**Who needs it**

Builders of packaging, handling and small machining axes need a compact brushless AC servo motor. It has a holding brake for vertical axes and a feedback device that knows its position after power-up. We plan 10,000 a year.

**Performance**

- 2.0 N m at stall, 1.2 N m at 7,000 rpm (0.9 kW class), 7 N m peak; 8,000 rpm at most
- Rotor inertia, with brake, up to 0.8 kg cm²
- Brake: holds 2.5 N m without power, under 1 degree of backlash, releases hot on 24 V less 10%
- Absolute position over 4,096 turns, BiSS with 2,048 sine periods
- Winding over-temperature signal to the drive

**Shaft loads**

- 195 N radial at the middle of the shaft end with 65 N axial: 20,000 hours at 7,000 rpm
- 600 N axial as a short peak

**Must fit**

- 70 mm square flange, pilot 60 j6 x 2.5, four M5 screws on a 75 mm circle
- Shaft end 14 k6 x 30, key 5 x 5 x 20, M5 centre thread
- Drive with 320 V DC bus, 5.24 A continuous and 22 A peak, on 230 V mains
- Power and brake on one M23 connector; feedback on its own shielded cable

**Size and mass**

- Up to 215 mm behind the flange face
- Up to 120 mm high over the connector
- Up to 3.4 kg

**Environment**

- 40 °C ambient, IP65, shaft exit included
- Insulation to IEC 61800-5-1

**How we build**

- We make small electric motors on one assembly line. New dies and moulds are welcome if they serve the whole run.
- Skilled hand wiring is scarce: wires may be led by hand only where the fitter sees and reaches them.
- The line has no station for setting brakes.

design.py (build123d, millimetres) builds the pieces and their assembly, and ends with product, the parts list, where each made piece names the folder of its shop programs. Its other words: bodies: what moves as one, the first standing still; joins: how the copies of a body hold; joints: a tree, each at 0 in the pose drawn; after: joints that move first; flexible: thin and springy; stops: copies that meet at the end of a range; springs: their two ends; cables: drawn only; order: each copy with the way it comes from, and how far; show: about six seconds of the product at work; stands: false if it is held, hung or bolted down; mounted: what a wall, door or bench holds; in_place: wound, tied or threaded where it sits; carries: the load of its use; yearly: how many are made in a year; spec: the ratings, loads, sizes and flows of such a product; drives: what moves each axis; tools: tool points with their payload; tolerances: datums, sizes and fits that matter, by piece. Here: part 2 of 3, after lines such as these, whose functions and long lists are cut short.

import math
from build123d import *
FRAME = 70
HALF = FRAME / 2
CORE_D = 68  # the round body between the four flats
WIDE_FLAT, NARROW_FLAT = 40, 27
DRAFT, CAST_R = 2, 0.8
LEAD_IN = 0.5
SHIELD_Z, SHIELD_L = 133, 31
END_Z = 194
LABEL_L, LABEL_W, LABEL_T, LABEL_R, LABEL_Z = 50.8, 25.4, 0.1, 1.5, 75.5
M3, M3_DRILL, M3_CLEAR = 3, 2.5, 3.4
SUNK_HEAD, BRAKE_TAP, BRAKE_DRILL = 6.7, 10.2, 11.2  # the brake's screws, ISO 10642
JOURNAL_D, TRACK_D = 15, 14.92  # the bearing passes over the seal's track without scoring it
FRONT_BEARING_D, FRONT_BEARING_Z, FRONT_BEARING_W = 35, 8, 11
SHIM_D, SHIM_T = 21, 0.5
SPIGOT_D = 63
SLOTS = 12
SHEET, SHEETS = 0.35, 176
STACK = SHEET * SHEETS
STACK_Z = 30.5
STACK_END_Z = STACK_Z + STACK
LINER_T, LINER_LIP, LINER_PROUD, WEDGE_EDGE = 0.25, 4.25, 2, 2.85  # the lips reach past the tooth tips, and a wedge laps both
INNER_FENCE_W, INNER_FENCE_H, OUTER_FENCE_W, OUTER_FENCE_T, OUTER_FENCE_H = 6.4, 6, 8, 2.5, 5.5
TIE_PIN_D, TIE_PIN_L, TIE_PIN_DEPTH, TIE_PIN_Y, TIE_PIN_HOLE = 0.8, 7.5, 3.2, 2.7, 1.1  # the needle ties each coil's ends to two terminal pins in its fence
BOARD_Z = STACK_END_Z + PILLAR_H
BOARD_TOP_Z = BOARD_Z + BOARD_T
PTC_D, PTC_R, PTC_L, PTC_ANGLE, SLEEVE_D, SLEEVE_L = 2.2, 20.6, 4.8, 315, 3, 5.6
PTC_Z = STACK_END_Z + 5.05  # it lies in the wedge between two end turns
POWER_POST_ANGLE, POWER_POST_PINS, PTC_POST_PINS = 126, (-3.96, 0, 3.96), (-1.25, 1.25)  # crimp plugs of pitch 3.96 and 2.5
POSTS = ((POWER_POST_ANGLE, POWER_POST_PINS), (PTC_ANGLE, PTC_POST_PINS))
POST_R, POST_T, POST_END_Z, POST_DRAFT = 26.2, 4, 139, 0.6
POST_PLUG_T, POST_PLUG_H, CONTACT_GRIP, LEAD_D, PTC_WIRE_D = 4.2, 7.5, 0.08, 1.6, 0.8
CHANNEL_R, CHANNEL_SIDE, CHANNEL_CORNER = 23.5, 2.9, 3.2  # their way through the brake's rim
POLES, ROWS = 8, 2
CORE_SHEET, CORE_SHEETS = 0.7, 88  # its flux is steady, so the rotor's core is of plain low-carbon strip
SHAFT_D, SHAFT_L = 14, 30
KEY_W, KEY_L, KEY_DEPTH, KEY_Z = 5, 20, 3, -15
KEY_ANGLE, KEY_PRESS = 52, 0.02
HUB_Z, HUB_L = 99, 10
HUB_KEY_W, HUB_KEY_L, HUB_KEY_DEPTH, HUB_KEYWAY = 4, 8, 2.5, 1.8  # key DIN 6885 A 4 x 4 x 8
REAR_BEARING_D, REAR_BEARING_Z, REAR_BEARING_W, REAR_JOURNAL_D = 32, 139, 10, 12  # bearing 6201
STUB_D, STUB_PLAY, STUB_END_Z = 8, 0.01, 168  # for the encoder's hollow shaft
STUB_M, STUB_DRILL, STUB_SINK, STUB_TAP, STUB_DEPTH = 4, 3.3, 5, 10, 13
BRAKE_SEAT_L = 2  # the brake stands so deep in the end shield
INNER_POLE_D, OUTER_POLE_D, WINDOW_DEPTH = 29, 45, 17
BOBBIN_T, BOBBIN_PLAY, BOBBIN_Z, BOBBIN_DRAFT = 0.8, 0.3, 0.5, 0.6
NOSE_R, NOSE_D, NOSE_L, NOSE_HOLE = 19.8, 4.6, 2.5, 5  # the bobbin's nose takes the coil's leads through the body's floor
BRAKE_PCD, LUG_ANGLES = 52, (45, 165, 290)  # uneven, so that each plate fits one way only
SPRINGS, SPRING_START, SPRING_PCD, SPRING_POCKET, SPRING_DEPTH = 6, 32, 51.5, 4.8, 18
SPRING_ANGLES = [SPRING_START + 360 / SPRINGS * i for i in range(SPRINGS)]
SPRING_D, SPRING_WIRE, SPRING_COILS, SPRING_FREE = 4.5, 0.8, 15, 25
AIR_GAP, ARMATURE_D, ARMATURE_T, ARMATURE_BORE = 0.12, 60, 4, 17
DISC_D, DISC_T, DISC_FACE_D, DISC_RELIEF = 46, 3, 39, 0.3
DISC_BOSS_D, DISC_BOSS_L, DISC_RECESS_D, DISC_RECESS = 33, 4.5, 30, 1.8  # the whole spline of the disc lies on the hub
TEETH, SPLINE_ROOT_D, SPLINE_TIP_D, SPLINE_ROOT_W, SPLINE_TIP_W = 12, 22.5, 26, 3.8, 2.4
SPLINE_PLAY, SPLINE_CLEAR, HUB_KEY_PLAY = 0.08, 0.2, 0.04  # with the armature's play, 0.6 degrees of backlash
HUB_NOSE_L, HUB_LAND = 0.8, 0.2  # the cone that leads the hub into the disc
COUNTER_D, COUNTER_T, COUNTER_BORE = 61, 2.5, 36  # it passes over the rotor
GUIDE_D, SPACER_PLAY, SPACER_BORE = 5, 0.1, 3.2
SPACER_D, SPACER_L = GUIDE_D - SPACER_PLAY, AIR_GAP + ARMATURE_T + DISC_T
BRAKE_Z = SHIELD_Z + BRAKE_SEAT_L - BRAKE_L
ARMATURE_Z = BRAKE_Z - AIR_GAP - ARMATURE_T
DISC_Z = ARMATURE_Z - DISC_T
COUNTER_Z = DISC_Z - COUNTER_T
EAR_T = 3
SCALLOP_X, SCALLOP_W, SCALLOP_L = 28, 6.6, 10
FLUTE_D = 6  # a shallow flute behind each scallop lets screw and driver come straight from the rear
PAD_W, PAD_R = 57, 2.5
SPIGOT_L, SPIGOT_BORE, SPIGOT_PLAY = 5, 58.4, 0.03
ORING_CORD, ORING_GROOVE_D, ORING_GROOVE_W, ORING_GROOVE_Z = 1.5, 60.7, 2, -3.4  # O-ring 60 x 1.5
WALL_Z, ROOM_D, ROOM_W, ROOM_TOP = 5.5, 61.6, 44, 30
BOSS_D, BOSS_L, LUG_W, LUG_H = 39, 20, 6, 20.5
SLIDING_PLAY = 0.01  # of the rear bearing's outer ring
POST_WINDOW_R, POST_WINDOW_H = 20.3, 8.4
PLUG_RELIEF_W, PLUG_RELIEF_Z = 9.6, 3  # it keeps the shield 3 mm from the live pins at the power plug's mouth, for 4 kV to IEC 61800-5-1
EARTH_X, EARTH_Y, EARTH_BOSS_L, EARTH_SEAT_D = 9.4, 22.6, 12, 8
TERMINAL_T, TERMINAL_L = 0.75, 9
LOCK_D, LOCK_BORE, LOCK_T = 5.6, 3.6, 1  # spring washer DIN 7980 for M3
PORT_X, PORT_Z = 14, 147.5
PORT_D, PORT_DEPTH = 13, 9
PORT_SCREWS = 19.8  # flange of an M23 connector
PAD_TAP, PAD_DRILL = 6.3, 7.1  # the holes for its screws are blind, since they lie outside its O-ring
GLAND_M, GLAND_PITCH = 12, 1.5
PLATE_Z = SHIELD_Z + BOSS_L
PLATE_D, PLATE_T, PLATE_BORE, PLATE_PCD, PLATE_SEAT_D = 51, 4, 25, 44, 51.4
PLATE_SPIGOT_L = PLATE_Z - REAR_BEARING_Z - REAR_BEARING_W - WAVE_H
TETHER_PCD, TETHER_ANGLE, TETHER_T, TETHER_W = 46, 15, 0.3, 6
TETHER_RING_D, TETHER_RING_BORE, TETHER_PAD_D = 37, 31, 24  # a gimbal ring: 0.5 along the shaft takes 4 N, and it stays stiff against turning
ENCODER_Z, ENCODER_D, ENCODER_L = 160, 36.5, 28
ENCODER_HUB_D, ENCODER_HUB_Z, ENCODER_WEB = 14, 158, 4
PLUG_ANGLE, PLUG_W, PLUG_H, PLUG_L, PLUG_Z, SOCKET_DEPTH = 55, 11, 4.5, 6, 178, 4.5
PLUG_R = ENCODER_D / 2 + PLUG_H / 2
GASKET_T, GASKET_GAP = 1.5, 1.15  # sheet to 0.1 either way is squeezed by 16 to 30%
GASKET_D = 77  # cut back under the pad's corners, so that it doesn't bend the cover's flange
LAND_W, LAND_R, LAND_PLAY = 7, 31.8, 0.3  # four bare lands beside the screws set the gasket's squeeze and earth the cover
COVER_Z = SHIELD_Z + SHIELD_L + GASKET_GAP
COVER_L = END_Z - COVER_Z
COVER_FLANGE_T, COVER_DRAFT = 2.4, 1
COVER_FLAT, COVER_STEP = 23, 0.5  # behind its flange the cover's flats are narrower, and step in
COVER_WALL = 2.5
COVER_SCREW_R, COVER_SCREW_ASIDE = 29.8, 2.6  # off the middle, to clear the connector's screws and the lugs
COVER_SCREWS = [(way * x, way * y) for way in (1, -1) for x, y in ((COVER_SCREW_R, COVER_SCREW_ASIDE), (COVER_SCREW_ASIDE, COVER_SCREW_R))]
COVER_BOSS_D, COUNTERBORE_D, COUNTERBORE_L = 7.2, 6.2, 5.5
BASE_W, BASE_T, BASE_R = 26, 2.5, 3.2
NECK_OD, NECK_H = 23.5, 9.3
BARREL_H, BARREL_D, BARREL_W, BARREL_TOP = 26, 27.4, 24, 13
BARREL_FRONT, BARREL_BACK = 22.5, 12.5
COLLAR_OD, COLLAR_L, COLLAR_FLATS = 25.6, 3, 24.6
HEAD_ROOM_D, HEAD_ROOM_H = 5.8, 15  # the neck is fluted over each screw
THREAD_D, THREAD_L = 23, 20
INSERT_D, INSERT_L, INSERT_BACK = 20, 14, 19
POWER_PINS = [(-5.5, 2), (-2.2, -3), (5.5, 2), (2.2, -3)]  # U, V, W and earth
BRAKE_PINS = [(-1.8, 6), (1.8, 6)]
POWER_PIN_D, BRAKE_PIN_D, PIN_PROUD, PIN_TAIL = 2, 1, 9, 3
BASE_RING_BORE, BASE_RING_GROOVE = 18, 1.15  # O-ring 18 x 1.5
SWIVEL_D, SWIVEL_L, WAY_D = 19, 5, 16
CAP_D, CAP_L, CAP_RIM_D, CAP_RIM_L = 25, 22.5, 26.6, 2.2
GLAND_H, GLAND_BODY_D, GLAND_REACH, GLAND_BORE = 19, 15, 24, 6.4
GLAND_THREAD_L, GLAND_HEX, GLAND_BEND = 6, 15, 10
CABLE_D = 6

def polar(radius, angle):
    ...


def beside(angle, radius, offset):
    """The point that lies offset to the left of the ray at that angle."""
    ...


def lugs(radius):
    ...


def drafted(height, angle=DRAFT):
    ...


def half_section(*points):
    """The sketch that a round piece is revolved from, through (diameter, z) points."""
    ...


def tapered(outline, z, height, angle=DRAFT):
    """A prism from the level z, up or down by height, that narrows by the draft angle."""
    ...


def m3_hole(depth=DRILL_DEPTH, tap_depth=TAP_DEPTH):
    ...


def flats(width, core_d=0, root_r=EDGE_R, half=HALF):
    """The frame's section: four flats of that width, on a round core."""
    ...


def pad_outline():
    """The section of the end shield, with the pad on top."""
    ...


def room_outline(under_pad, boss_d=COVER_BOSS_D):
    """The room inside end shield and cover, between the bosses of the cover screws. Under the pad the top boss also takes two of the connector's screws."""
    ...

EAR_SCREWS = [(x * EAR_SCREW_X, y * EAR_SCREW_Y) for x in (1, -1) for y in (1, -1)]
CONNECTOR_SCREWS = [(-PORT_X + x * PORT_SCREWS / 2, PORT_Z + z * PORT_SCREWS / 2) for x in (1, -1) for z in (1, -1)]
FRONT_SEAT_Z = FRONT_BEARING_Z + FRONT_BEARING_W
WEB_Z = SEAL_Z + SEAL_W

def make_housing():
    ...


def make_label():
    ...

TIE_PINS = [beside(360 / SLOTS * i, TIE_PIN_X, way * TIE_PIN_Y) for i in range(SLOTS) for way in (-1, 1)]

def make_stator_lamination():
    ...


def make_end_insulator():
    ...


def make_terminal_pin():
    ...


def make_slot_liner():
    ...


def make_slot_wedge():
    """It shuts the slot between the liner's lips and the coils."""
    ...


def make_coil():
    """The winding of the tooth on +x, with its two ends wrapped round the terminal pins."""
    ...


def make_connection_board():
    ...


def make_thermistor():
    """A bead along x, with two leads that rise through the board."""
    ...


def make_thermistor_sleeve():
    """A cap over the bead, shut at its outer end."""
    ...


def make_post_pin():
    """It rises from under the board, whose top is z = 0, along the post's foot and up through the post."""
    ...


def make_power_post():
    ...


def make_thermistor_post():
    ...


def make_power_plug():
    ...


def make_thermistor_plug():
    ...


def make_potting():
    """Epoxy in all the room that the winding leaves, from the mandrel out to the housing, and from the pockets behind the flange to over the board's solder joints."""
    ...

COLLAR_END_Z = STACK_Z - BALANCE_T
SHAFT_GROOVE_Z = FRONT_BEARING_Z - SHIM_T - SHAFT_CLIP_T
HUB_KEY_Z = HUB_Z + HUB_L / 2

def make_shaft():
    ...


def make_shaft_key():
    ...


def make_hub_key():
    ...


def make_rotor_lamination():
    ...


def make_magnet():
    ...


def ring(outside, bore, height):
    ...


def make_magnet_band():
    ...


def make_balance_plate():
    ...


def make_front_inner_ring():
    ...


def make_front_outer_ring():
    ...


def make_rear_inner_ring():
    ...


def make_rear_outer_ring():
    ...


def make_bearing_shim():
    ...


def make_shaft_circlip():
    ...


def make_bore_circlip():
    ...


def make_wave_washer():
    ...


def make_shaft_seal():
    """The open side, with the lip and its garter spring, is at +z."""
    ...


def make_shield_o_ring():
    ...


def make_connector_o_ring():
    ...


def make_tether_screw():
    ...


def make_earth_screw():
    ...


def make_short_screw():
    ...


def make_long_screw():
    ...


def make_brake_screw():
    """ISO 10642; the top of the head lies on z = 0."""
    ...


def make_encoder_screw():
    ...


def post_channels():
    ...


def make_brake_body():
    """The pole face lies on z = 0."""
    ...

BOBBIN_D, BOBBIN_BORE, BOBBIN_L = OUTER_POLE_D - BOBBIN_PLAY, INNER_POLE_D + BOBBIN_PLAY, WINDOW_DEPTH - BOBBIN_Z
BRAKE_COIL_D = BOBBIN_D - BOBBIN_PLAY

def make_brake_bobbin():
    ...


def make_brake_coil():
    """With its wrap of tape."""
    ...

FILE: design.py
def make_brake_potting():
    """Epoxy round and over the wound bobbin, which lies on z = 0; it ends below the pole face."""
    bobbin, coil = make_brake_bobbin(), make_brake_coil()
    with BuildPart() as potting:
        revolve(half_section((INNER_POLE_D, -BOBBIN_PLAY), (OUTER_POLE_D, -BOBBIN_PLAY), (OUTER_POLE_D, BOBBIN_L), (NOSE_R * 2 + NOSE_D, BOBBIN_L), (BRAKE_COIL_D - 1, BOBBIN_L / 2),
                             (BRAKE_COIL_D - 1, 0), (INNER_POLE_D, 0)), Axis.Z)
        add(bobbin, mode=Mode.SUBTRACT)
        add(coil, mode=Mode.SUBTRACT)
    return potting.part


def make_brake_spring():
    """The room that the coiled wire takes, with the brake closed."""
    return ring(SPRING_D, SPRING_D - 2 * SPRING_WIRE, SPRING_DEPTH + AIR_GAP)


def brake_plate(outside, bore, thickness, hole):
    channels = post_channels()
    with BuildPart() as plate:
        with BuildSketch():
            Circle(outside / 2)
            Circle(bore / 2, mode=Mode.SUBTRACT)
            add(channels, mode=Mode.SUBTRACT)
            with lugs(BRAKE_PCD / 2):
                Circle(hole / 2, mode=Mode.SUBTRACT)
        extrude(amount=thickness)
    return plate.part


def make_armature():
    return brake_plate(ARMATURE_D, ARMATURE_BORE, ARMATURE_T, GUIDE_D)


def make_counterplate():
    blank = brake_plate(COUNTER_D, COUNTER_BORE, COUNTER_T, M3_CLEAR)
    with BuildPart() as plate:
        add(blank)
        with lugs(BRAKE_PCD / 2):
            Cone(SUNK_HEAD / 2, 0, SUNK_HEAD / 2, align=(Align.CENTER, Align.CENTER, Align.MIN), mode=Mode.SUBTRACT)
    return plate.part


def make_brake_spacer():
    return ring(SPACER_D, SPACER_BORE, SPACER_L)


def spline_corners(play=0, clear=0):
    """The corners of the hub's spline; play widens each tooth, and clear moves roots and tips outward along the flanks."""
    root, tip = math.sqrt(SPLINE_ROOT_D**2 - SPLINE_ROOT_W**2) / 2, math.sqrt(SPLINE_TIP_D**2 - SPLINE_TIP_W**2) / 2
    narrowing = clear * (SPLINE_ROOT_W - SPLINE_TIP_W) / (tip - root)
    flank = [(x + clear, (width + play - narrowing) / 2) for x, width in ((root, SPLINE_ROOT_W), (tip, SPLINE_TIP_W))]
    tooth = [(x, -y) for x, y in flank] + flank[::-1]
    return [beside(360 / TEETH * i, x, y) for i in range(TEETH) for x, y in tooth]


DISC_CORE_D = SPLINE_ROOT_D - LEAD_IN  # the moulded hole that the broach opens


def disc_body(stock=0):
    """The friction disc as moulded; stock lies on its two rubbing faces, the front one at z = 0."""
    front, back, face_d = -stock, DISC_T + stock, DISC_FACE_D + stock / DISC_RELIEF
    mouth_d, floor = SPLINE_TIP_D + 2 * LEAD_IN, DISC_T - DISC_RECESS
    with BuildPart() as disc:
        revolve(half_section((DISC_CORE_D, LEAD_IN - DISC_BOSS_L), (mouth_d, -DISC_BOSS_L), (DISC_BOSS_D - 2 * drafted(DISC_BOSS_L), -DISC_BOSS_L), (DISC_BOSS_D, -LEAD_IN),
                             (DISC_BOSS_D + 3 * LEAD_IN, DISC_RELIEF), (DISC_FACE_D - 1, DISC_RELIEF), (face_d, front), (DISC_D - 2 * drafted(front), front),
                             (DISC_D - 2 * drafted(back), back), (face_d, back), (DISC_FACE_D - 1, DISC_T - DISC_RELIEF), (DISC_BOSS_D, DISC_T - DISC_RELIEF), (DISC_RECESS_D, floor),
                             (DISC_CORE_D - 2 * drafted(DISC_BOSS_L), floor)), Axis.Z)
    return disc.part


def make_friction_disc():
    blank = disc_body()
    with BuildPart() as disc:
        add(blank)
        with BuildSketch():
            Polygon(*spline_corners(SPLINE_PLAY, SPLINE_CLEAR), align=None)
        extrude(amount=DISC_BOSS_L, both=True, mode=Mode.SUBTRACT)
    return disc.part


def hub_nose():
    """What the lead-in cone takes from the rear end of the hub's teeth."""
    foot_d = SPLINE_TIP_D - 2 * HUB_LAND
    with BuildPart() as nose:
        revolve(half_section((foot_d, HUB_L - HUB_NOSE_L), (DISC_BOSS_D, HUB_L - HUB_NOSE_L), (DISC_BOSS_D, HUB_L), (foot_d - 2 * HUB_NOSE_L / math.tan(math.radians(35)), HUB_L)), Axis.Z)
    return nose.part


def make_brake_hub():
    nose = hub_nose()
    with BuildPart() as hub:
        with BuildSketch():
            Polygon(*spline_corners(), align=None)
            Circle(JOURNAL_D / 2, mode=Mode.SUBTRACT)
            Rectangle(JOURNAL_D / 2 + HUB_KEYWAY, HUB_KEY_W + HUB_KEY_PLAY, align=(Align.MIN, Align.CENTER), mode=Mode.SUBTRACT)
        extrude(amount=HUB_L)
        add(nose, mode=Mode.SUBTRACT)
    return hub.part


# ---- End shield; its joint face lies on z = 0


def shield_body(stock=0):
    """The outside of the end shield; stock lies on the faces that are cut."""
    with BuildPart() as pad:
        with BuildSketch(Plane.XZ) as plan:
            Rectangle(PAD_W, SHIELD_L + stock, align=(Align.CENTER, Align.MIN))
            fillet(plan.vertices().group_by(Axis.Y)[0], PAD_R)
            if stock:
                Rectangle(PAD_W - 2 * PAD_R, stock, align=(Align.CENTER, Align.MAX))
        extrude(amount=-HALF)
        extrude(Plane.XY.offset(-stock) * pad_outline(), SHIELD_L + 2 * stock, mode=Mode.INTERSECT)
    with BuildPart() as body:
        extrude(Plane.XY.offset(-stock) * flats(NARROW_FLAT, CORE_D), SHIELD_L + 2 * stock)
        extrude(Plane.XY.offset(-stock) * flats(WIDE_FLAT, CORE_D), EAR_T + stock)
        add(pad.part)
        with BuildSketch(Plane.XY.offset(EAR_T)):
            for x, y in EAR_SCREWS:
                with Locations((math.copysign(SCALLOP_X + SCALLOP_W, x), y)):
                    SlotCenterToCenter(SCALLOP_W, SCALLOP_W)
        extrude(amount=SCALLOP_L, mode=Mode.SUBTRACT)  # room for the screws into the housing
        with Locations(*[(x, y, EAR_T) for x, y in EAR_SCREWS]):
            Cylinder(FLUTE_D / 2, SHIELD_L, align=(Align.CENTER, Align.CENTER, Align.MIN), mode=Mode.SUBTRACT)
    return body.part


def shield_room():
    """The cored room behind the wall, less bearing boss, lugs and earth boss."""
    with BuildPart() as room:
        add(tapered(room_outline(True), SHIELD_L, WALL_Z - SHIELD_L))
        with BuildSketch(Plane.XY.offset(WALL_Z)):
            Circle(BOSS_D / 2 + drafted(BOSS_L - WALL_Z))
        extrude(amount=LUG_H - WALL_Z, taper=DRAFT, mode=Mode.SUBTRACT)
        with BuildSketch(Plane.XY.offset(WALL_Z)):
            with lugs(BRAKE_PCD / 2):
                Rectangle(18, LUG_W + 2 * drafted(BOSS_L - WALL_Z))
        extrude(amount=LUG_H - WALL_Z, taper=DRAFT, mode=Mode.SUBTRACT)
        with BuildSketch(Plane.XY.offset(WALL_Z)):
            SlotCenterPoint((EARTH_X / 2, EARTH_Y / 2), (EARTH_X, EARTH_Y), LUG_W + 0.5)
        extrude(amount=EARTH_BOSS_L + 0.5 - WALL_Z, taper=DRAFT, mode=Mode.SUBTRACT)
        fillet(room.edges().group_by(Axis.Z)[0], 0.5)
        for angle, pins in POSTS:
            with BuildSketch(mode=Mode.PRIVATE) as window:
                with PolarLocations(POST_WINDOW_R, 1, angle):
                    RectangleRounded(POST_WINDOW_H, 2 * (max(pins) + CHANNEL_SIDE), CHANNEL_SIDE, align=(Align.MIN, Align.CENTER))
            add(tapered(window.sketch, WALL_Z + 1, BRAKE_SEAT_L - WALL_Z - 1.5))  # the windows for the posts and the brake's leads
    return room.part


def make_end_shield():
    spigot, groove_end = SPIGOT_D - SPIGOT_PLAY, ORING_GROOVE_Z + ORING_GROOVE_W
    with BuildPart() as shield:
        add(shield_body())
        revolve(half_section((SPIGOT_BORE, 0), (SPIGOT_BORE, -SPIGOT_L), (spigot - 2 * LEAD_IN, -SPIGOT_L), (spigot, LEAD_IN - SPIGOT_L), (spigot, ORING_GROOVE_Z),
                             (ORING_GROOVE_D, ORING_GROOVE_Z), (ORING_GROOVE_D, groove_end), (spigot, groove_end), (spigot, 0)), Axis.Z)
        add(shield_room(), mode=Mode.SUBTRACT)
        bore = REAR_BEARING_D + SLIDING_PLAY
        revolve(half_section((0, 0), (SPIGOT_BORE, 0), (SPIGOT_BORE, BRAKE_SEAT_L), (bore + 2 * LEAD_IN, BRAKE_SEAT_L), (bore, BRAKE_SEAT_L + LEAD_IN), (bore, BOSS_L - LEAD_IN),
                             (bore + 2 * LEAD_IN, BOSS_L), (PLATE_SEAT_D, BOSS_L), (PLATE_SEAT_D, LUG_H + 1), (0, LUG_H + 1)), Axis.Z, mode=Mode.SUBTRACT)
        with Locations((EARTH_X, EARTH_Y, EARTH_BOSS_L)):
            Cylinder(EARTH_SEAT_D / 2, 1, align=(Align.CENTER, Align.CENTER, Align.MIN), mode=Mode.SUBTRACT)
        with BuildSketch(Plane.XY.offset(PLUG_RELIEF_Z)):
            with PolarLocations(POST_R, 1, POWER_POST_ANGLE):
                SlotCenterToCenter(2 * max(POWER_POST_PINS), PLUG_RELIEF_W, rotation=90)
        extrude(amount=SHIELD_L, mode=Mode.SUBTRACT)
        with Locations(*EAR_SCREWS):
            Cylinder(M3_CLEAR / 2, EAR_T, align=(Align.CENTER, Align.CENTER, Align.MIN), mode=Mode.SUBTRACT)
        with Locations(*[Location((*polar(BRAKE_PCD / 2, a), BRAKE_SEAT_L), (180, 0, 0)) for a in LUG_ANGLES]):
            add(m3_hole(BRAKE_DRILL, BRAKE_TAP), mode=Mode.SUBTRACT)
        with Locations(*[(*polar(PLATE_PCD / 2, a), BOSS_L) for a in LUG_ANGLES], *[(x, y, SHIELD_L) for x, y in COVER_SCREWS], (EARTH_X, EARTH_Y, EARTH_BOSS_L)):
            add(m3_hole(), mode=Mode.SUBTRACT)
        with Locations(*[Location((x, HALF, z - SHIELD_Z), (-90, 0, 0)) for x, z in CONNECTOR_SCREWS]):
            add(m3_hole(PAD_DRILL, PAD_TAP), mode=Mode.SUBTRACT)
        for x, d in ((-PORT_X, PORT_D), (PORT_X, GLAND_M)):
            with Locations(Location((x, HALF, PORT_Z - SHIELD_Z), (-90, 0, 0))):
                Cylinder(d / 2, PORT_DEPTH, align=(Align.CENTER, Align.CENTER, Align.MAX), mode=Mode.SUBTRACT)
    return shield.part


def make_earth_terminal():
    """Crimp ring for M3; the wire leaves along +x."""
    with BuildPart() as terminal:
        with BuildSketch():
            Circle(2.85)
            Rectangle(4.8, 2.8, align=(Align.MIN, Align.CENTER))
            Circle(1.6, mode=Mode.SUBTRACT)
        extrude(amount=TERMINAL_T)
        with BuildSketch(Plane.YZ.offset(4.2)):
            with Locations((0, 1.65)):
                Circle(1.65)
                Circle(0.9, mode=Mode.SUBTRACT)
        extrude(amount=TERMINAL_L - 4.2)
    return terminal.part


def make_lock_washer():
    """Pressed flat, as it lies under the screw."""
    with BuildPart() as washer:
        add(ring(LOCK_D, LOCK_BORE, LOCK_T))
        with Locations(Location((LOCK_D / 2, 0, LOCK_T / 2), (30, 0, 0))):
            Box(LOCK_D / 2, 0.22, 4 * LOCK_T, mode=Mode.SUBTRACT)
    return washer.part


# ---- Encoder


def make_encoder_plate():
    """The face that lies on the end shield is at z = 0."""
    spigot = REAR_BEARING_D - SPIGOT_PLAY
    with BuildPart() as plate:
        revolve(half_section((PLATE_BORE, -PLATE_SPIGOT_L), (spigot - 0.6, -PLATE_SPIGOT_L), (spigot, 0.3 - PLATE_SPIGOT_L), (spigot, 0), (PLATE_D, 0), (PLATE_D, PLATE_T),
                             (PLATE_BORE, PLATE_T)), Axis.Z)
        with BuildSketch():
            with lugs(PLATE_PCD / 2):
                Circle(M3_CLEAR / 2)
            with PolarLocations(TETHER_PCD / 2, 2, TETHER_ANGLE):
                Circle(M3 / 2)
        extrude(amount=PLATE_T, mode=Mode.SUBTRACT)
    return plate.part


def make_encoder():
    """The body, from z = 0, with the socket for the feedback cable."""
    with BuildPart() as encoder:
        revolve(half_section((ENCODER_HUB_D + 0.1, 0), (ENCODER_D, 0), (ENCODER_D, 8), (ENCODER_D - 1, 8), (ENCODER_D - 1, ENCODER_L - 1), (ENCODER_D - 3, ENCODER_L), (9, ENCODER_L),
                             (9, PLUG_Z - ENCODER_Z + 0.1), (ENCODER_HUB_D + 0.1, PLUG_Z - ENCODER_Z + 0.1)), Axis.Z)
        with Locations(Rot(0, 0, PLUG_ANGLE) * Pos(PLUG_R, 0, PLUG_Z - ENCODER_Z)):
            with Locations((-1, 0, 0)):
                Box(PLUG_H + 4, PLUG_W + 2, PLUG_L, align=(Align.CENTER, Align.CENTER, Align.MIN))
            Box(PLUG_H, PLUG_W, SOCKET_DEPTH, align=(Align.CENTER, Align.CENTER, Align.MIN), mode=Mode.SUBTRACT)
    return encoder.part


def make_encoder_plug():
    with BuildPart() as plug:
        Box(PLUG_H - 0.1, PLUG_W - 0.1, PLUG_L + 1, align=(Align.CENTER, Align.CENTER, Align.MAX))
    return plug.part


def make_encoder_hub():
    """A blind hollow shaft, from z = 0; the central screw draws its floor onto the motor's shaft."""
    floor, top = STUB_END_Z - ENCODER_HUB_Z, PLUG_Z - ENCODER_HUB_Z
    with BuildPart() as hub:
        revolve(half_section((STUB_D, 0), (ENCODER_HUB_D, 0), (ENCODER_HUB_D, top), (9, top), (9, floor + ENCODER_WEB), (STUB_M + 0.3, floor + ENCODER_WEB), (STUB_M + 0.3, floor),
                             (STUB_D, floor)), Axis.Z)
    return hub.part


def make_encoder_tether():
    """A free ring, with two feet that step down to z = 0 and, a quarter turn on, two pads that step up to the encoder's face."""
    rise = ENCODER_Z - PLATE_Z - PLATE_T
    low, high = (rise - TETHER_T) / 2, (rise + TETHER_T) / 2
    rim, bore, middle = TETHER_RING_D / 2, TETHER_RING_BORE / 2 - 2 * TETHER_T, (TETHER_RING_D + TETHER_RING_BORE) / 4
    with BuildPart() as tether:
        add(Pos(0, 0, low) * ring(TETHER_RING_D, TETHER_RING_BORE, TETHER_T))
        with BuildSketch(Plane.XZ):
            Polygon((middle, high), (middle, low), (rim + TETHER_T, low), (rim + TETHER_T, 0), (PLATE_D / 2 + TETHER_T, 0), (PLATE_D / 2 + TETHER_T, TETHER_T),
                    (rim + 2 * TETHER_T, TETHER_T), (rim + 2 * TETHER_T, high), align=None)
            mirror(about=Plane.YZ)
        extrude(amount=TETHER_W / 2, both=True)
        with BuildSketch(Plane.YZ):
            Polygon((middle, low), (middle, high), (bore, high), (bore, rise), (TETHER_PAD_D / 2, rise), (TETHER_PAD_D / 2, rise - TETHER_T), (bore - TETHER_T, rise - TETHER_T),
                    (bore - TETHER_T, low), align=None)
            mirror(about=Plane.YZ)
        extrude(amount=TETHER_W / 2, both=True)
        with PolarLocations(TETHER_PCD / 2, 2):
            Cylinder(SPACER_BORE / 2, 2, mode=Mode.SUBTRACT)
    return tether.part


# ---- Cover


def cover_lands(play=0):
    with BuildSketch() as lands:
        for i, (x, y) in enumerate(COVER_SCREWS):
            with Locations(Pos(x, y) * Rot(0, 0, 90 * i) * Pos(LAND_R - play - COVER_SCREW_R, 0)):
                Rectangle(HALF - LAND_R + 2 * play, LAND_W + 2 * play, align=(Align.MIN, Align.CENTER))
    return lands.sketch


def make_cover_gasket():
    outline, room, lands = pad_outline(), room_outline(True, M3_CLEAR + 6.2), cover_lands(LAND_PLAY)
    with BuildPart() as gasket:
        with BuildSketch():
            add(outline)
            Circle(GASKET_D / 2, mode=Mode.INTERSECT)
            add(room, mode=Mode.SUBTRACT)
            add(lands, mode=Mode.SUBTRACT)
            with Locations(*[Pos(x, y) * Rot(0, 0, 90 * i) for i, (x, y) in enumerate(COVER_SCREWS)]):
                SlotCenterPoint((M3_CLEAR / 2, 0), (0, 0), M3_CLEAR, mode=Mode.SUBTRACT)
        extrude(amount=GASKET_T)
    return gasket.part


def cover_body(stock=0):
    """The outside of the cover; its gasket face lies on z = 0."""
    with BuildPart() as body:
        add(tapered(flats(COVER_FLAT, CORE_D, half=HALF - COVER_STEP), -stock, COVER_L + stock, COVER_DRAFT))
        fillet(body.faces().sort_by(Axis.Z)[-1].edges(), 0.4)
        add(tapered(pad_outline(), -stock, COVER_FLANGE_T + stock, COVER_DRAFT))
        with Locations(*[(x, y, COVER_L) for x, y in COVER_SCREWS]):
            Cone(COUNTERBORE_D / 2 - drafted(COUNTERBORE_L), COUNTERBORE_D / 2, COUNTERBORE_L, align=(Align.CENTER, Align.CENTER, Align.MAX), mode=Mode.SUBTRACT)
    return body.part


def cover_room(stock=0):
    with BuildPart() as room:
        add(tapered(room_outline(False, COVER_BOSS_D + 0.8), -stock, COVER_L - COVER_WALL + stock))
        fillet(room.faces().sort_by(Axis.Z)[-1].edges(), CAST_R)
    return room.part


def make_cover():
    lands = cover_lands()
    with BuildPart() as cover:
        add(cover_body())
        extrude(lands, GASKET_GAP, dir=(0, 0, -1))
        add(cover_room(), mode=Mode.SUBTRACT)
        with Locations(*COVER_SCREWS):
            Cylinder(M3_CLEAR / 2, 2 * COVER_L, mode=Mode.SUBTRACT)
    return cover.part


# ---- Connector and gland; they stand on z = 0 and face -x

MOUTH_X = -BARREL_FRONT - COLLAR_L - THREAD_L


def make_connector_base():
    with BuildPart() as base:
        with BuildSketch():
            RectangleRounded(BASE_W, BASE_W, BASE_R)
        extrude(amount=BASE_T)
        revolve(half_section((0, 0), (NECK_OD, 0), (NECK_OD, NECK_H - 0.3), (NECK_OD - 0.6, NECK_H), (SWIVEL_D, NECK_H), (SWIVEL_D, NECK_H + SWIVEL_L), (0, NECK_H + SWIVEL_L)), Axis.Z)
        Cylinder(WAY_D / 2, 2 * BARREL_H, mode=Mode.SUBTRACT)
        add(ring(BASE_RING_BORE + 2 * ORING_GROOVE_W, BASE_RING_BORE, BASE_RING_GROOVE), mode=Mode.SUBTRACT)
        with GridLocations(PORT_SCREWS, PORT_SCREWS, 2, 2):
            Cylinder(SPACER_BORE / 2, 2 * BASE_T, mode=Mode.SUBTRACT)
            with Locations((0, 0, BASE_T)):
                Cylinder(HEAD_ROOM_D / 2, NECK_H, align=(Align.CENTER, Align.CENTER, Align.MIN), mode=Mode.SUBTRACT)
    return base.part


def make_connector_elbow():
    axis = Plane.YZ.shift_origin((0, 0, BARREL_H))
    with BuildPart() as neck:
        revolve(half_section((0, NECK_H), (NECK_OD - 0.6, NECK_H), (NECK_OD, NECK_H + 0.3), (NECK_OD, BARREL_H - 1), (0, BARREL_H - 1)), Axis.Z)
        with GridLocations(PORT_SCREWS, PORT_SCREWS, 2, 2):
            Cylinder(HEAD_ROOM_D / 2, 2 * HEAD_ROOM_H, mode=Mode.SUBTRACT)
    with BuildPart() as elbow:
        with BuildSketch(axis.offset(-BARREL_FRONT)):
            Circle(BARREL_D / 2)
            Rectangle(BARREL_W, 2 * BARREL_TOP, mode=Mode.INTERSECT)
            with GridLocations(BARREL_W + 0.6, 4.4, 2, 3):
                Circle(0.7, mode=Mode.SUBTRACT)  # grip flutes
        extrude(amount=BARREL_FRONT + BARREL_BACK)
        with BuildSketch():
            Circle(BARREL_BACK)
            Rectangle(BARREL_FRONT, 2 * BARREL_BACK, align=(Align.MAX, Align.CENTER))
        extrude(amount=2 * BARREL_H, mode=Mode.INTERSECT)
        add(neck.part)
        with BuildSketch(Plane.XZ):
            with Locations((-8, BARREL_H + 2)):
                SlotOverall(16, 6, rotation=90)
        extrude(amount=BARREL_W / 2 + 0.4, both=True)  # the hinge ribs of the lid
        for side in (1, -1):
            with BuildSketch(Plane.XZ.offset(side * (BARREL_W / 2 + 0.4))):
                with Locations((-8, BARREL_H + 6)):
                    Ellipse(2.2, 3.2)
                    Ellipse(1.7, 2.7, mode=Mode.SUBTRACT)
                with BuildLine():
                    Polyline((-6, BARREL_H + 3), (-6, BARREL_H - 1.2), (-1.5, BARREL_H - 1.2), (3, BARREL_H - 6))
                trace(line_width=0.4)
            extrude(amount=1.4, dir=(0, side, 0), mode=Mode.SUBTRACT)  # hinge pin and seam of the lid
        with Locations((-16.5, 0, BARREL_H + BARREL_TOP)):
            Box(1.8, 4.2, 2, mode=Mode.SUBTRACT)  # the slot that opens the lid
        for d, start, length in ((COLLAR_OD - 1.6, -BARREL_FRONT, 1), (COLLAR_OD, -BARREL_FRONT - 1, COLLAR_L - 1), (THREAD_D, -BARREL_FRONT - COLLAR_L, THREAD_L)):
            with BuildSketch(axis.offset(start)):
                Circle(d / 2)
                Rectangle(COLLAR_FLATS, COLLAR_FLATS, mode=Mode.INTERSECT)
            extrude(amount=-length)
        for d, end in ((INSERT_D, -INSERT_BACK), (INSERT_D - 2, WAY_D / 2 - 1)):
            with BuildSketch(axis.offset(MOUTH_X)):
                Circle(d / 2)
            extrude(amount=end - MOUTH_X, mode=Mode.SUBTRACT)
        Cylinder(WAY_D / 2, 2 * BARREL_H, mode=Mode.SUBTRACT)
        Cylinder(SWIVEL_D / 2, 2 * (NECK_H + SWIVEL_L), mode=Mode.SUBTRACT)
    return elbow.part


def make_connector_insert():
    with BuildPart() as insert:
        with BuildSketch():
            Circle(INSERT_D / 2)
            with Locations(*POWER_PINS):
                Circle(POWER_PIN_D / 2 + 0.4, mode=Mode.SUBTRACT)
            with Locations(*BRAKE_PINS):
                Circle(BRAKE_PIN_D / 2 + 0.4, mode=Mode.SUBTRACT)
        extrude(amount=INSERT_L)
    return insert.part


def contact(d):
    with BuildPart() as pin:
        revolve(half_section((0, -PIN_TAIL), (d + 0.8, -PIN_TAIL), (d + 0.8, INSERT_L), (d, INSERT_L), (d, INSERT_L + PIN_PROUD - d / 2), (d / 3, INSERT_L + PIN_PROUD), (0, INSERT_L + PIN_PROUD)), Axis.Z)
    return pin.part


def make_power_contact():
    return contact(POWER_PIN_D)


def make_brake_contact():
    return contact(BRAKE_PIN_D)


def make_protective_cap():
    """The closed end lies on z = 0."""
    with BuildPart() as cap:
        revolve(half_section((0, 0.5), (11, 0.5), (12, 0.9), (18, 0.9), (19.5, 0), (CAP_RIM_D, 0), (CAP_RIM_D, CAP_RIM_L), (CAP_D, CAP_RIM_L + 0.5), (CAP_D, CAP_L),
                             (THREAD_D - 0.04, CAP_L), (THREAD_D - 0.04, CAP_L - THREAD_L), (0, CAP_L - THREAD_L)), Axis.Z)
        fillet(cap.edges().filter_by(GeomType.CIRCLE).group_by(SortBy.RADIUS)[-1], 0.7)
    return cap.part


def make_cable_gland():
    outlet = Plane((-GLAND_BEND, 0, GLAND_H), x_dir=(0, 1, 0), z_dir=(-1, 0, 0))
    with BuildPart() as gland:
        with BuildLine() as way:
            FilletPolyline((0, 0, -GLAND_THREAD_L), (0, 0, GLAND_H), (-GLAND_REACH, 0, GLAND_H), radius=GLAND_BEND)
        with BuildSketch(Plane.XY.offset(-GLAND_THREAD_L)):
            Circle(GLAND_M / 2)
        sweep(path=way.line)
        with BuildSketch():
            RegularPolygon(GLAND_HEX / 2, 6, major_radius=False)
        extrude(amount=5)
        with BuildSketch(outlet.offset(2)):
            RegularPolygon(GLAND_HEX / 2, 6, major_radius=False)
        extrude(amount=7)
        with Locations(outlet.offset(9)):
            Cone(GLAND_BODY_D / 2, GLAND_M / 2 + 0.2, GLAND_REACH - GLAND_BEND - 9, align=(Align.CENTER, Align.CENTER, Align.MIN))
        with BuildSketch(Plane.XY.offset(-GLAND_THREAD_L)):
            Circle(GLAND_BORE / 2)
        sweep(path=way.line, mode=Mode.SUBTRACT)
    return gland.part


# ---- Assembly

MOTOR = Location(Plane((0, 0, HALF), x_dir=(0, 1, 0), z_dir=(1, 0, 0)))
FLIP = Rot(180, 0, 0)
CONNECTOR = Location((PORT_Z, -PORT_X, FRAME))
INSERT = CONNECTOR * Location(Plane((-INSERT_BACK, 0, BARREL_H), x_dir=(0, -1, 0), z_dir=(-1, 0, 0)))


def at(z, angle=0, radius=0):
    """A place in the motor: z behind the flange face, turned by angle from the far side over the top, and out by radius."""
    return MOTOR * Pos(0, 0, z) * Rot(0, 0, angle) * Pos(radius, 0, 0)


if __name__ == "__main__":
    stator_lamination, rotor_lamination, end_insulator, slot_liner = make_stator_lamination(), make_rotor_lamination(), make_end_insulator(), make_slot_liner()
    coil, magnet, balance_plate, label = make_coil(), make_magnet(), make_balance_plate(), make_label()
    slot_wedge, terminal_pin, post_pin = make_slot_wedge(), make_terminal_pin(), make_post_pin()
    brake_spring, brake_spacer, brake_screw = make_brake_spring(), make_brake_spacer(), make_brake_screw()
    tether_screw, short_screw, long_screw = make_tether_screw(), make_short_screw(), make_long_screw()
    power_contact, brake_contact = make_power_contact(), make_brake_contact()
    on_keyway = Rot(0, 90, 0)
    assembly = Compound(children=[
        at(0) * make_housing(),  # Housing-1
        *[at(STACK_Z + SHEET * i) * stator_lamination for i in range(SHEETS)],  # Stator lamination
        at(STACK_Z) * FLIP * end_insulator,  # End insulator-1
        at(STACK_END_Z) * end_insulator,  # End insulator-2
        *[at(STACK_Z - LINER_PROUD, 360 / SLOTS * i) * slot_liner for i in range(SLOTS)],  # Slot liner

        *[at(STACK_END_Z + OUTER_FENCE_H - TIE_PIN_DEPTH) * Pos(x, y) * terminal_pin for x, y in TIE_PINS],  # Terminal pin
        *[at(STACK_Z, 360 / SLOTS * i) * coil for i in range(SLOTS)],  # Coil
        *[at(STACK_Z - LINER_PROUD, 360 / SLOTS * i) * slot_wedge for i in range(SLOTS)],  # Slot wedge
        at(PTC_Z, PTC_ANGLE) * make_thermistor(),  # Thermistor-1
        at(PTC_Z, PTC_ANGLE) * make_thermistor_sleeve(),  # Thermistor sleeve-1
        at(BOARD_Z) * make_connection_board(),  # Connection board-1
        *[at(BOARD_TOP_Z, angle) * Pos(0, y) * post_pin for angle, pins in POSTS for y in pins],  # Post pin
        at(BOARD_TOP_Z, POWER_POST_ANGLE) * make_power_post(),  # Power post-1
        at(BOARD_TOP_Z, PTC_ANGLE) * make_thermistor_post(),  # Thermistor post-1
        at(STACK_Z) * make_potting(),  # Potting-1
        at(0, KEY_ANGLE) * make_shaft(),  # Shaft-1
        at(KEY_Z, KEY_ANGLE, SHAFT_D / 2 - KEY_DEPTH) * on_keyway * make_shaft_key(),  # Shaft key-1
        *[at(z) * balance_plate for z in (COLLAR_END_Z, STACK_END_Z)],  # Balance plate
        *[at(STACK_Z + CORE_SHEET * i, KEY_ANGLE) * rotor_lamination for i in range(CORE_SHEETS)],  # Rotor lamination
        *[at(STACK_Z + STACK / ROWS * row, KEY_ANGLE + 360 / POLES * i) * magnet for row in range(ROWS) for i in range(POLES)],  # Magnet
        at(STACK_Z) * make_magnet_band(),  # Magnet band-1
        at(FRONT_BEARING_Z) * make_front_inner_ring(),  # Front bearing inner ring-1
        at(FRONT_BEARING_Z) * make_front_outer_ring(),  # Front bearing outer ring-1
        at(FRONT_BEARING_Z - SHIM_T) * make_bearing_shim(),  # Bearing shim-1
        at(SHAFT_GROOVE_Z, 180) * make_shaft_circlip(),  # Shaft circlip-1
        at(FRONT_SEAT_Z) * make_bore_circlip(),  # Bore circlip-1
        at(WEB_Z) * FLIP * make_shaft_seal(),  # Shaft seal-1
        at(HUB_KEY_Z, KEY_ANGLE, JOURNAL_D / 2 - HUB_KEY_DEPTH) * on_keyway * make_hub_key(),  # Hub key-1
        at(HUB_Z, KEY_ANGLE) * make_brake_hub(),  # Brake hub-1
        at(DISC_Z, KEY_ANGLE) * make_friction_disc(),  # Friction disc-1
        at(COUNTER_Z) * make_counterplate(),  # Counterplate-1
        at(ARMATURE_Z) * make_armature(),  # Armature-1
        *[at(DISC_Z, a, BRAKE_PCD / 2) * brake_spacer for a in LUG_ANGLES],  # Brake spacer
        *[at(BRAKE_Z - AIR_GAP, a, SPRING_PCD / 2) * brake_spring for a in SPRING_ANGLES],  # Brake spring
        at(BRAKE_Z + BOBBIN_Z, POWER_POST_ANGLE) * make_brake_bobbin(),  # Brake bobbin-1
        at(BRAKE_Z + BOBBIN_Z) * make_brake_coil(),  # Brake coil-1
        at(BRAKE_Z + BOBBIN_Z, POWER_POST_ANGLE) * make_brake_potting(),  # Brake potting-1
        at(BRAKE_Z) * make_brake_body(),  # Brake body-1
        *[at(COUNTER_Z, a, BRAKE_PCD / 2) * FLIP * brake_screw for a in LUG_ANGLES],  # Brake screw, thread lock
        at(SHIELD_Z) * make_end_shield(),  # End shield-1
        at(SHIELD_Z + ORING_GROOVE_Z + ORING_GROOVE_W / 2) * make_shield_o_ring(),  # Shield O-ring-1
        *[at(SHIELD_Z + EAR_T) * Pos(x, y) * short_screw for x, y in EAR_SCREWS],  # Shield screw, thread lock
        at(REAR_BEARING_Z) * make_rear_inner_ring(),  # Rear bearing inner ring-1
        at(REAR_BEARING_Z) * make_rear_outer_ring(),  # Rear bearing outer ring-1
        at(REAR_BEARING_Z + REAR_BEARING_W) * make_wave_washer(),  # Wave washer-1
        at(SHIELD_Z + EARTH_BOSS_L) * Pos(EARTH_X, EARTH_Y) * Rot(0, 0, 180) * make_earth_terminal(),  # Earth terminal-1
        at(SHIELD_Z + EARTH_BOSS_L + TERMINAL_T) * Pos(EARTH_X, EARTH_Y) * make_lock_washer(),  # Lock washer-1
        at(SHIELD_Z + EARTH_BOSS_L + TERMINAL_T + LOCK_T) * Pos(EARTH_X, EARTH_Y) * make_earth_screw(),  # Earth screw-1
        at(PLATE_Z) * make_encoder_plate(),  # Encoder plate-1
        *[at(PLATE_Z + PLATE_T, a, PLATE_PCD / 2) * short_screw for a in LUG_ANGLES],  # Plate screw, thread lock
        at(ENCODER_Z) * make_encoder(),  # Encoder-1
        at(ENCODER_HUB_Z) * make_encoder_hub(),  # Encoder hub-1
        at(PLATE_Z + PLATE_T, TETHER_ANGLE) * make_encoder_tether(),  # Encoder tether-1
        at(STUB_END_Z + ENCODER_WEB) * make_encoder_screw(),  # Encoder screw, thread lock-1
        *[at(PLATE_Z + PLATE_T + TETHER_T, TETHER_ANGLE + a, TETHER_PCD / 2) * tether_screw for a in (0, 180)],  # Tether screw, thread lock
        at(PLUG_Z + SOCKET_DEPTH, PLUG_ANGLE, PLUG_R) * make_encoder_plug(),  # Encoder plug-1
        at(POST_END_Z, POWER_POST_ANGLE, POST_R) * make_power_plug(),  # Power plug-1
        at(POST_END_Z, PTC_ANGLE, POST_R) * make_thermistor_plug(),  # Thermistor plug-1
        at(COVER_Z - (GASKET_GAP + GASKET_T) / 2) * make_cover_gasket(),  # Cover gasket-1
        at(COVER_Z) * make_cover(),  # Cover-1
        *[at(END_Z - COUNTERBORE_L) * Pos(x, y) * long_screw for x, y in COVER_SCREWS],  # Cover screw, thread lock
        CONNECTOR * Pos(0, 0, BASE_RING_GROOVE / 2) * make_connector_o_ring(),  # Connector O-ring-1
        CONNECTOR * make_connector_base(),  # Connector base-1
        *[Location((z, x, FRAME + BASE_T)) * short_screw for x, z in CONNECTOR_SCREWS],  # Connector screw, thread lock
        CONNECTOR * make_connector_elbow(),  # Connector elbow-1
        INSERT * make_connector_insert(),  # Connector insert-1
        *[INSERT * Pos(x, y) * power_contact for x, y in POWER_PINS],  # Power contact
        *[INSERT * Pos(x, y) * brake_contact for x, y in BRAKE_PINS],  # Brake contact
        CONNECTOR * Pos(MOUTH_X + THREAD_L - CAP_L, 0, BARREL_H) * Rot(0, 90, 0) * make_protective_cap(),  # Protective cap-1
        Location((PORT_Z, PORT_X, FRAME)) * make_cable_gland(),  # Cable gland-1
        Location((LABEL_Z, 0, FRAME)) * label,  # Label-1
        Location((LABEL_Z, -HALF, HALF), (90, 0, 0)) * label,  # Label-2
    ])


def copies(piece, count):
    return [f"{piece}-{i + 1}" for i in range(count)]


def one_by_one(names, way, travel):
    return [{"put": [name], "from": way, "travel": travel} for name in names]


def bonded(names):
    return [[a, b, "glue"] for a, b in zip(names, names[1:])]


def point(place):
    return [round(v, 2) for v in place.position]


def inside(x, y, z):
    """A point of the motor's own frame, in the product's."""
    return point(MOTOR * Pos(x, y, z))


def around(z, angle, radius):
    return point(at(z, angle, radius))


def cable(d, finish, points, start=None, end=None):
    """A cable through these points; start and end are its directions there."""
    chords = [Vector(*b) - Vector(*a) for a, b in zip(points, points[1:])]
    bends = [a.normalized() * b.length + b.normalized() * a.length for a, b in zip(chords, chords[1:])]
    ways = [Vector(*start) if start else chords[0], *bends, Vector(*end) if end else chords[-1]]
    return {"d": d, "finish": finish, "through": [["stator", list(p), [round(v, 3) for v in way.normalized()]] for p, way in zip(points, ways)]}


FRONT, REAR, UP, NEAR = [-1, 0, 0], [1, 0, 0], [0, 0, 1], [0, -1, 0]


def to_contact(pin, across, along):
    """From the port in the pad up the connector's neck to the tail of a contact."""
    return [inside(-PORT_X + across, ROOM_TOP + 2, PORT_Z + along), inside(-PORT_X + across, HALF + NECK_H + 3, PORT_Z + along), point(INSERT * Pos(*pin, -PIN_TAIL))]


def to_jacket(across, along):
    """From the gland's inner mouth round its bend into the jacket of the feedback cable."""
    bend = [polar(GLAND_BEND + along, angle) for angle in (0, 30, 60, 90)]
    return [*[inside(PORT_X + across, y, PORT_Z + along) for y in (HALF - GLAND_THREAD_L + 0.5, HALF - 2)],
            *[inside(PORT_X + across, HALF + GLAND_H - GLAND_BEND + y, PORT_Z - GLAND_BEND + z) for z, y in bend], inside(PORT_X + across, HALF + GLAND_H + along, PORT_Z - GLAND_BEND - 5)]


def outward(angle):
    return [0, *[round(v, 3) for v in polar(1, angle)]]


def by_post(angle, z, radius, offset):
    return inside(*beside(angle, radius, offset), z)


POST_PLUG_END_Z = POST_END_Z + POST_PLUG_H


def from_plug(offset, across, along):
    """From a way of the power plug, round a quarter turn, toward the port."""
    (x, y), bend = beside(POWER_POST_ANGLE, POST_R, offset), PORT_Z + along - POST_PLUG_END_Z
    return [inside(x + (across - PORT_X - x) * (1 - cos) / 3, y + bend * (1 - cos), POST_PLUG_END_Z + bend * sin) for cos, sin in (polar(1, a) for a in (0, 30, 60, 85))]


PHASE_LEADS = [cable(LEAD_D, colour, [*from_plug(y, *place), *to_contact(pin, *place)], REAR, FRONT)
               for y, colour, pin, place in zip(POWER_POST_PINS, ("blue plastic", "brown plastic", "violet plastic"), POWER_PINS, ((2.6, 4.2), (0.2, 4.6), (-3, 4.2)))]
EARTH_LEAD = cable(LEAD_D, "green plastic", [inside(EARTH_X - TERMINAL_L + 1, EARTH_Y, SHIELD_Z + EARTH_BOSS_L + 1.65), inside(-7, EARTH_Y + 2, PORT_Z + 0.3), *to_contact(POWER_PINS[3], 3.5, 0)], NEAR, FRONT)
BRAKE_LEAD_WAY = [(BRAKE_Z + WINDOW_DEPTH - BOBBIN_T, NOSE_R + 0.5, 0.55), (BRAKE_Z + WINDOW_DEPTH + NOSE_L - 0.5, NOSE_R + 0.6, 0.55), (SHIELD_Z + BRAKE_SEAT_L, POST_WINDOW_R + 1, 0.6),
                  (POST_END_Z + 4, 22, 1.6), (POST_PLUG_END_Z, 22.9, 2), (POST_PLUG_END_Z + 1.5, POST_R, 2)]  # out of the bobbin's nose, through the window and over the power plug
BRAKE_LEADS = [cable(1, "black plastic", [*[by_post(POWER_POST_ANGLE, z, radius, way * offset) for z, radius, offset in BRAKE_LEAD_WAY], *to_contact(pin, -2 - 1.3 * way, -0.5)], REAR, FRONT)
               for way, pin in zip((-1, 1), BRAKE_PINS)]
PTC_LEADS = [cable(PTC_WIRE_D, "white plastic", [by_post(PTC_ANGLE, POST_PLUG_END_Z, POST_R, way * max(PTC_POST_PINS)), by_post(PTC_ANGLE, PLATE_Z, 27.3, way * 0.5),
                                                 by_post(PTC_ANGLE, PLATE_Z + PLATE_T, 27.2, way * 0.5),
                                                 *[around(ENCODER_Z + z - way * 0.5, a, r) for z, a, r in ((2.5, 328, 24.5), (3, 350, 22.5), (3, 15, 22.5), (3, 35, 24))],
                                                 inside(17.4, 21.8 - way * 0.5, ENCODER_Z - way * 0.2), inside(17, 24 - way * 0.5, PLATE_Z + 1), *to_jacket(2.1, 0.9 - way * 0.45)], REAR, FRONT) for way in (-1, 1)]
ENCODER_PAIRS = [cable(1.2, f"{colour} plastic", [point(at(PLUG_Z - 2.5, PLUG_ANGLE, PLUG_R) * Pos(0, -1.6 * k)), *[inside(PORT_X - 1.2 + 1.3 * k, 24.2 - 0.5 * k, z) for z in (ENCODER_Z + 2, PLATE_Z)],
                                                  *to_jacket(*place)], FRONT, FRONT)
                 for k, colour, place in zip(range(-2, 3), ("orange", "red", "grey", "yellow", "green"), ((-2, -0.3), (-1.7, 1.3), (-0.5, 0.3), (0.4, 1.8), (1, -0.3)))]
FORK = (171, 34, 105)  # where the cable's wires part into two bundles
SLEEVE_END = (183, 23, 122)
FEEDBACK_CABLE = [
    cable(CABLE_D, "black rubber", [inside(PORT_X, HALF + GLAND_H, PORT_Z - GLAND_BEND - 5), inside(PORT_X, HALF + GLAND_H, PORT_Z - GLAND_REACH + 3),
                                    (119.5, 14.5, 88), (107.5, 19.5, 83), (98, 32, 68), (96, 49.5, 50), (93, 67, 41), (103, 92.5, 37.5), (122.5, 103, 49), (143, 101, 64.5), (165, 90.5, 73.5),
                                    (174, 70.5, 77), (166.5, 51, 81), (144.5, 40.5, 81), (128.5, 41.5, 74.5), (114, 43.5, 64), (103.5, 52, 53.5), (99, 69, 46.5), (106, 86.5, 48), (123, 95.5, 53),
                                    (142.5, 91, 62), (160, 79.5, 74), (173, 63.5, 85), (173, 44, 92.5), (157.5, 28.5, 95), (138, 27.5, 92), (120.5, 35.5, 84.5), (101, 47, 74), (90, 58.5, 60.5),
                                    (91.5, 75.5, 46.5), (108.5, 90.5, 42.5), (128, 91, 50), (142.5, 78, 64.5), (148.5, 55.5, 82.5), (163, 41, 98)], FRONT),
    cable(CABLE_D + 1, "black rubber", [(163, 41, 98), FORK]),
    cable(CABLE_D - 0.5, "black rubber", [FORK, (178, 28, 114), SLEEVE_END]),
    *[cable(1, f"{colour} plastic", [(SLEEVE_END[0] + k / 2, SLEEVE_END[1], SLEEVE_END[2] - k / 3), (187 + k / 2, 19, 126 - k / 2), (195, 12, 128 - k), (202, 3, 127 - k * 0.7), (208, -5, 126 - k / 3)])
      for k, colour in zip((-1.5, -0.5, 0.5, 1.5), ("orange", "red", "yellow", "brown"))],
    *[cable(0.9, f"{colour} plastic", [FORK, (180, 33, 109 + k / 4), (187, 27, 112 + k * 0.6), (194 + abs(k) / 3, 19, 113 + k * 0.8)])
      for k, colour in zip((-3.5, -2.5, -1.5, -0.5, 0.5, 1.5, 2.5, 3.5), ("white", "blue", "violet", "brown", "green", "black", "yellow", "grey"))],
]

STATOR_SHEETS, ROTOR_SHEETS = copies("Stator lamination", SHEETS), copies("Rotor lamination", CORE_SHEETS)
COILS, LINERS, WEDGES, MAGNETS = copies("Coil", SLOTS), copies("Slot liner", SLOTS), copies("Slot wedge", SLOTS), copies("Magnet", POLES * ROWS)
TERMINALS, POST_PINS = copies("Terminal pin", 2 * SLOTS), copies("Post pin", len(POWER_POST_PINS + PTC_POST_PINS))
PINS_OF = {"Power": POST_PINS[:len(POWER_POST_PINS)], "Thermistor": POST_PINS[len(POWER_POST_PINS):]}
CONTACTS = copies("Power contact", 4) + copies("Brake contact", 2)
ENCODER = "absolute optical encoder 36, BiSS with 2048 sine periods, 4096 turns, 5 V, 10000 rpm, blind hollow shaft 8, with gimbal tether for 0.5 mm of axial offset"
CONNECTOR_NAME = "M23 x 1 power connector, angled and rotatable, 8 ways, 630 V 30 A, IP67"

product = {
    "name": "Brushless AC servo motor, 70 mm flange, with brake and absolute encoder",
    "yearly": 10000,
    "pieces": {
        "Housing": {"folder": "housing", "material": "aluminium A380", "finish": "black paint"},  # the turned flange face and pilot stay bare
        "End shield": {"folder": "end_shield", "material": "aluminium A380", "finish": "black paint",
                       "threads": [{"male": False, "d": GLAND_M, "pitch": GLAND_PITCH, "from": [PORT_X, HALF, PORT_Z - SHIELD_Z], "to": [PORT_X, ROOM_TOP, PORT_Z - SHIELD_Z]}]},
        "Cover": {"folder": "cover", "material": "aluminium A380", "finish": "black paint"},
        "Cover gasket": {"folder": "cover_gasket", "material": "rubber FKM", "finish": "black rubber"},
        "Label": {"folder": "label", "material": "PET", "finish": "white plastic"},
        "Stator lamination": {"folder": "stator_lamination", "material": "electrical steel M270-35A", "finish": "grey steel"},
        "End insulator": {"folder": "end_insulator", "material": "PPS-GF40", "finish": "black plastic"},
        "Slot liner": {"folder": "slot_liner", "material": "PPSU", "finish": "#e0c890 plastic", "flexible": True},  # slot film of class H, as the wedge
        "Slot wedge": {"folder": "slot_wedge", "material": "PPSU", "finish": "#e0c890 plastic", "flexible": True},
        "Terminal pin": {"bought": "terminal pin 0.8 x 7.5, knurled at one end, tinned", "material": "phosphor bronze", "finish": "tin", "grams": 0.03},
        "Coil": {"bought": "enamelled copper winding wire 0.335, class 200, 112 turns on the tooth, 3.5 ohm", "material": "copper", "finish": "copper", "grams": 14.6},
        "Thermistor": {"bought": "PTC thermistor 155 C, DIN 44081, with PTFE leads, 2.5 kV", "material": "ceramic", "finish": "blue plastic", "grams": 0.06},
        "Thermistor sleeve": {"bought": "PTFE shrink cap 3 x 5.6, wall 0.4, 4 kV, for reinforced insulation to IEC 61800-5-1", "material": "PTFE", "finish": "white plastic", "grams": 0.04},
        "Post pin": {"folder": "post_pin", "material": "brass C260", "finish": "tin"},
        "Power post": {"folder": "power_post", "material": "PPS-GF40", "finish": "black plastic"},
        "Thermistor post": {"folder": "thermistor_post", "material": "PPS-GF40", "finish": "black plastic"},
        "Connection board": {"folder": "connection_board", "material": "FR4", "finish": "green"},
        "Potting": {"bought": "filled epoxy potting resin, class F, 1 W/mK", "material": "epoxy resin", "finish": "#3a3f46 plastic", "grams": 82},
        "Shaft": {"folder": "shaft", "material": "steel C45", "finish": "bright steel"},
        "Shaft key": {"bought": "parallel key DIN6885 A 5 x 5 x 20, steel C45", "material": "steel C45", "finish": "blackened steel", "grams": 3.7},
        "Balance plate": {"folder": "balance_plate", "material": "brass C260", "finish": "brass"},
        "Rotor lamination": {"folder": "rotor_lamination", "material": "steel DC01", "finish": "grey steel"},
        "Magnet": {"bought": "rotor magnet NdFeB N38UH, loaf section 9.3 x 2.85 x 30.8, nickel plated", "material": "NdFeB", "finish": "nickel", "grams": 5.6},
        "Magnet band": {"bought": "glass fibre banding tape with epoxy resin, class H, 0.25", "material": "glass fibre and epoxy", "finish": "#d8cf9a plastic", "grams": 3},
        "Front bearing inner ring": {"bought": "BEARING 6202"},
        "Front bearing outer ring": {"bought": "BEARING 6202"},
        "Rear bearing inner ring": {"bought": "BEARING 6201"},
        "Rear bearing outer ring": {"bought": "BEARING 6201"},
        "Shaft circlip": {"bought": "shaft circlip DIN 471 15 x 1, groove 14.3 x 1.1", "material": "spring steel", "finish": "blackened spring steel", "grams": 0.72},
        "Bearing shim": {"bought": "shim ring 15 x 21 x 0.5, steel, DIN 988", "material": "steel", "finish": "bright steel", "grams": 0.66},  # chosen from 0.3 to 0.7, so that the circlip just enters
        "Bore circlip": {"bought": "bevelled bore circlip 35 x 1.5, 15 degrees, groove 37.4", "material": "spring steel", "finish": "blackened spring steel", "grams": 3.4, "flexible": True},
        "Wave washer": {"bought": "wave spring washer for bearing 6201, 31.6 x 26.4 x 0.4, 50 N", "material": "spring steel", "finish": "bright steel", "grams": 0.74, "flexible": True},
        "Shaft seal": {"bought": "rotary shaft seal DIN 3760 A 15 x 32 x 5, FKM, 9000 rpm", "material": "rubber FKM", "finish": "black rubber", "grams": 6},
        "Hub key": {"bought": "parallel key DIN6885 A 4 x 4 x 8, steel C45", "material": "steel C45", "finish": "bright steel", "grams": 0.9},
        "Brake hub": {"folder": "brake_hub", "material": "sintered steel", "finish": "grey steel"},
        "Friction disc": {"folder": "friction_disc", "material": "bakelite", "finish": "#5a4632 plastic"},  # in its grade for brake linings, with fibre and friction fillers: 0.4 or more on steel
        "Counterplate": {"folder": "counterplate", "material": "steel DC01", "finish": "blackened steel"},
        "Armature": {"folder": "armature", "material": "steel DC01", "finish": "blackened steel"},
        "Brake spacer": {"folder": "brake_spacer", "material": "free-cutting steel 11SMnPb30", "finish": "blackened steel"},
        "Brake spring": {"folder": "brake_spring", "material": "spring steel", "finish": "bright steel"},
        "Brake bobbin": {"folder": "brake_bobbin", "material": "PPS-GF40", "finish": "black plastic"},
        "Brake coil": {"bought": "enamelled copper winding wire 0.25, class 200, 1280 turns, 53 ohm, taped: coil 24 V 11 W for the 2.5 N m brake", "material": "copper", "finish": "copper", "grams": 68},
        "Brake potting": {"bought": "thin epoxy potting resin, class F", "material": "epoxy resin", "finish": "#3a3f46 plastic", "grams": 1.1},
        "Brake body": {"folder": "brake_body", "material": "free-cutting steel 11SMnPb30", "finish": "zinc steel"},
        "Brake screw, thread lock": {"bought": "ISO10642 M3x40", "finish": "blackened steel"},
        "Shield O-ring": {"bought": "ORING 60x1.5", "material": "rubber FKM"},
        "Shield screw, thread lock": {"bought": "ISO4762 M3x8", "finish": "blackened steel"},
        "Earth terminal": {"bought": "crimp ring terminal M3, bare, 0.5-1.5 mm2", "material": "copper, tinned", "finish": "tin", "grams": 0.42},
        "Lock washer": {"bought": "spring lock washer M3, DIN 7980, square section, 3.1 x 5.6 x 1", "material": "zinc steel", "finish": "zinc steel", "grams": 0.1},
        "Earth screw": {"bought": "ISO4762 M3x6", "finish": "zinc steel"},
        "Encoder plate": {"folder": "encoder_plate", "material": "aluminium 6061-T6", "finish": "aluminium"},
        "Plate screw, thread lock": {"bought": "ISO4762 M3x8", "finish": "blackened steel"},
        "Encoder": {"bought": ENCODER, "material": "aluminium", "finish": "dark grey plastic", "grams": 62},
        "Encoder hub": {"bought": ENCODER, "material": "stainless steel", "finish": "bright steel", "grams": 16},
        "Encoder tether": {"bought": ENCODER, "material": "stainless spring steel", "finish": "bright steel", "grams": 1.3},
        "Encoder screw, thread lock": {"bought": "ISO4762 M4x12", "finish": "blackened steel"},
        "Tether screw, thread lock": {"bought": "ISO4762 M3x4", "finish": "zinc steel"},
        "Encoder plug": {"bought": "keyed crimp plug, 10 ways, pitch 1.25, with latch", "material": "PA66", "finish": "white plastic", "grams": 0.6},
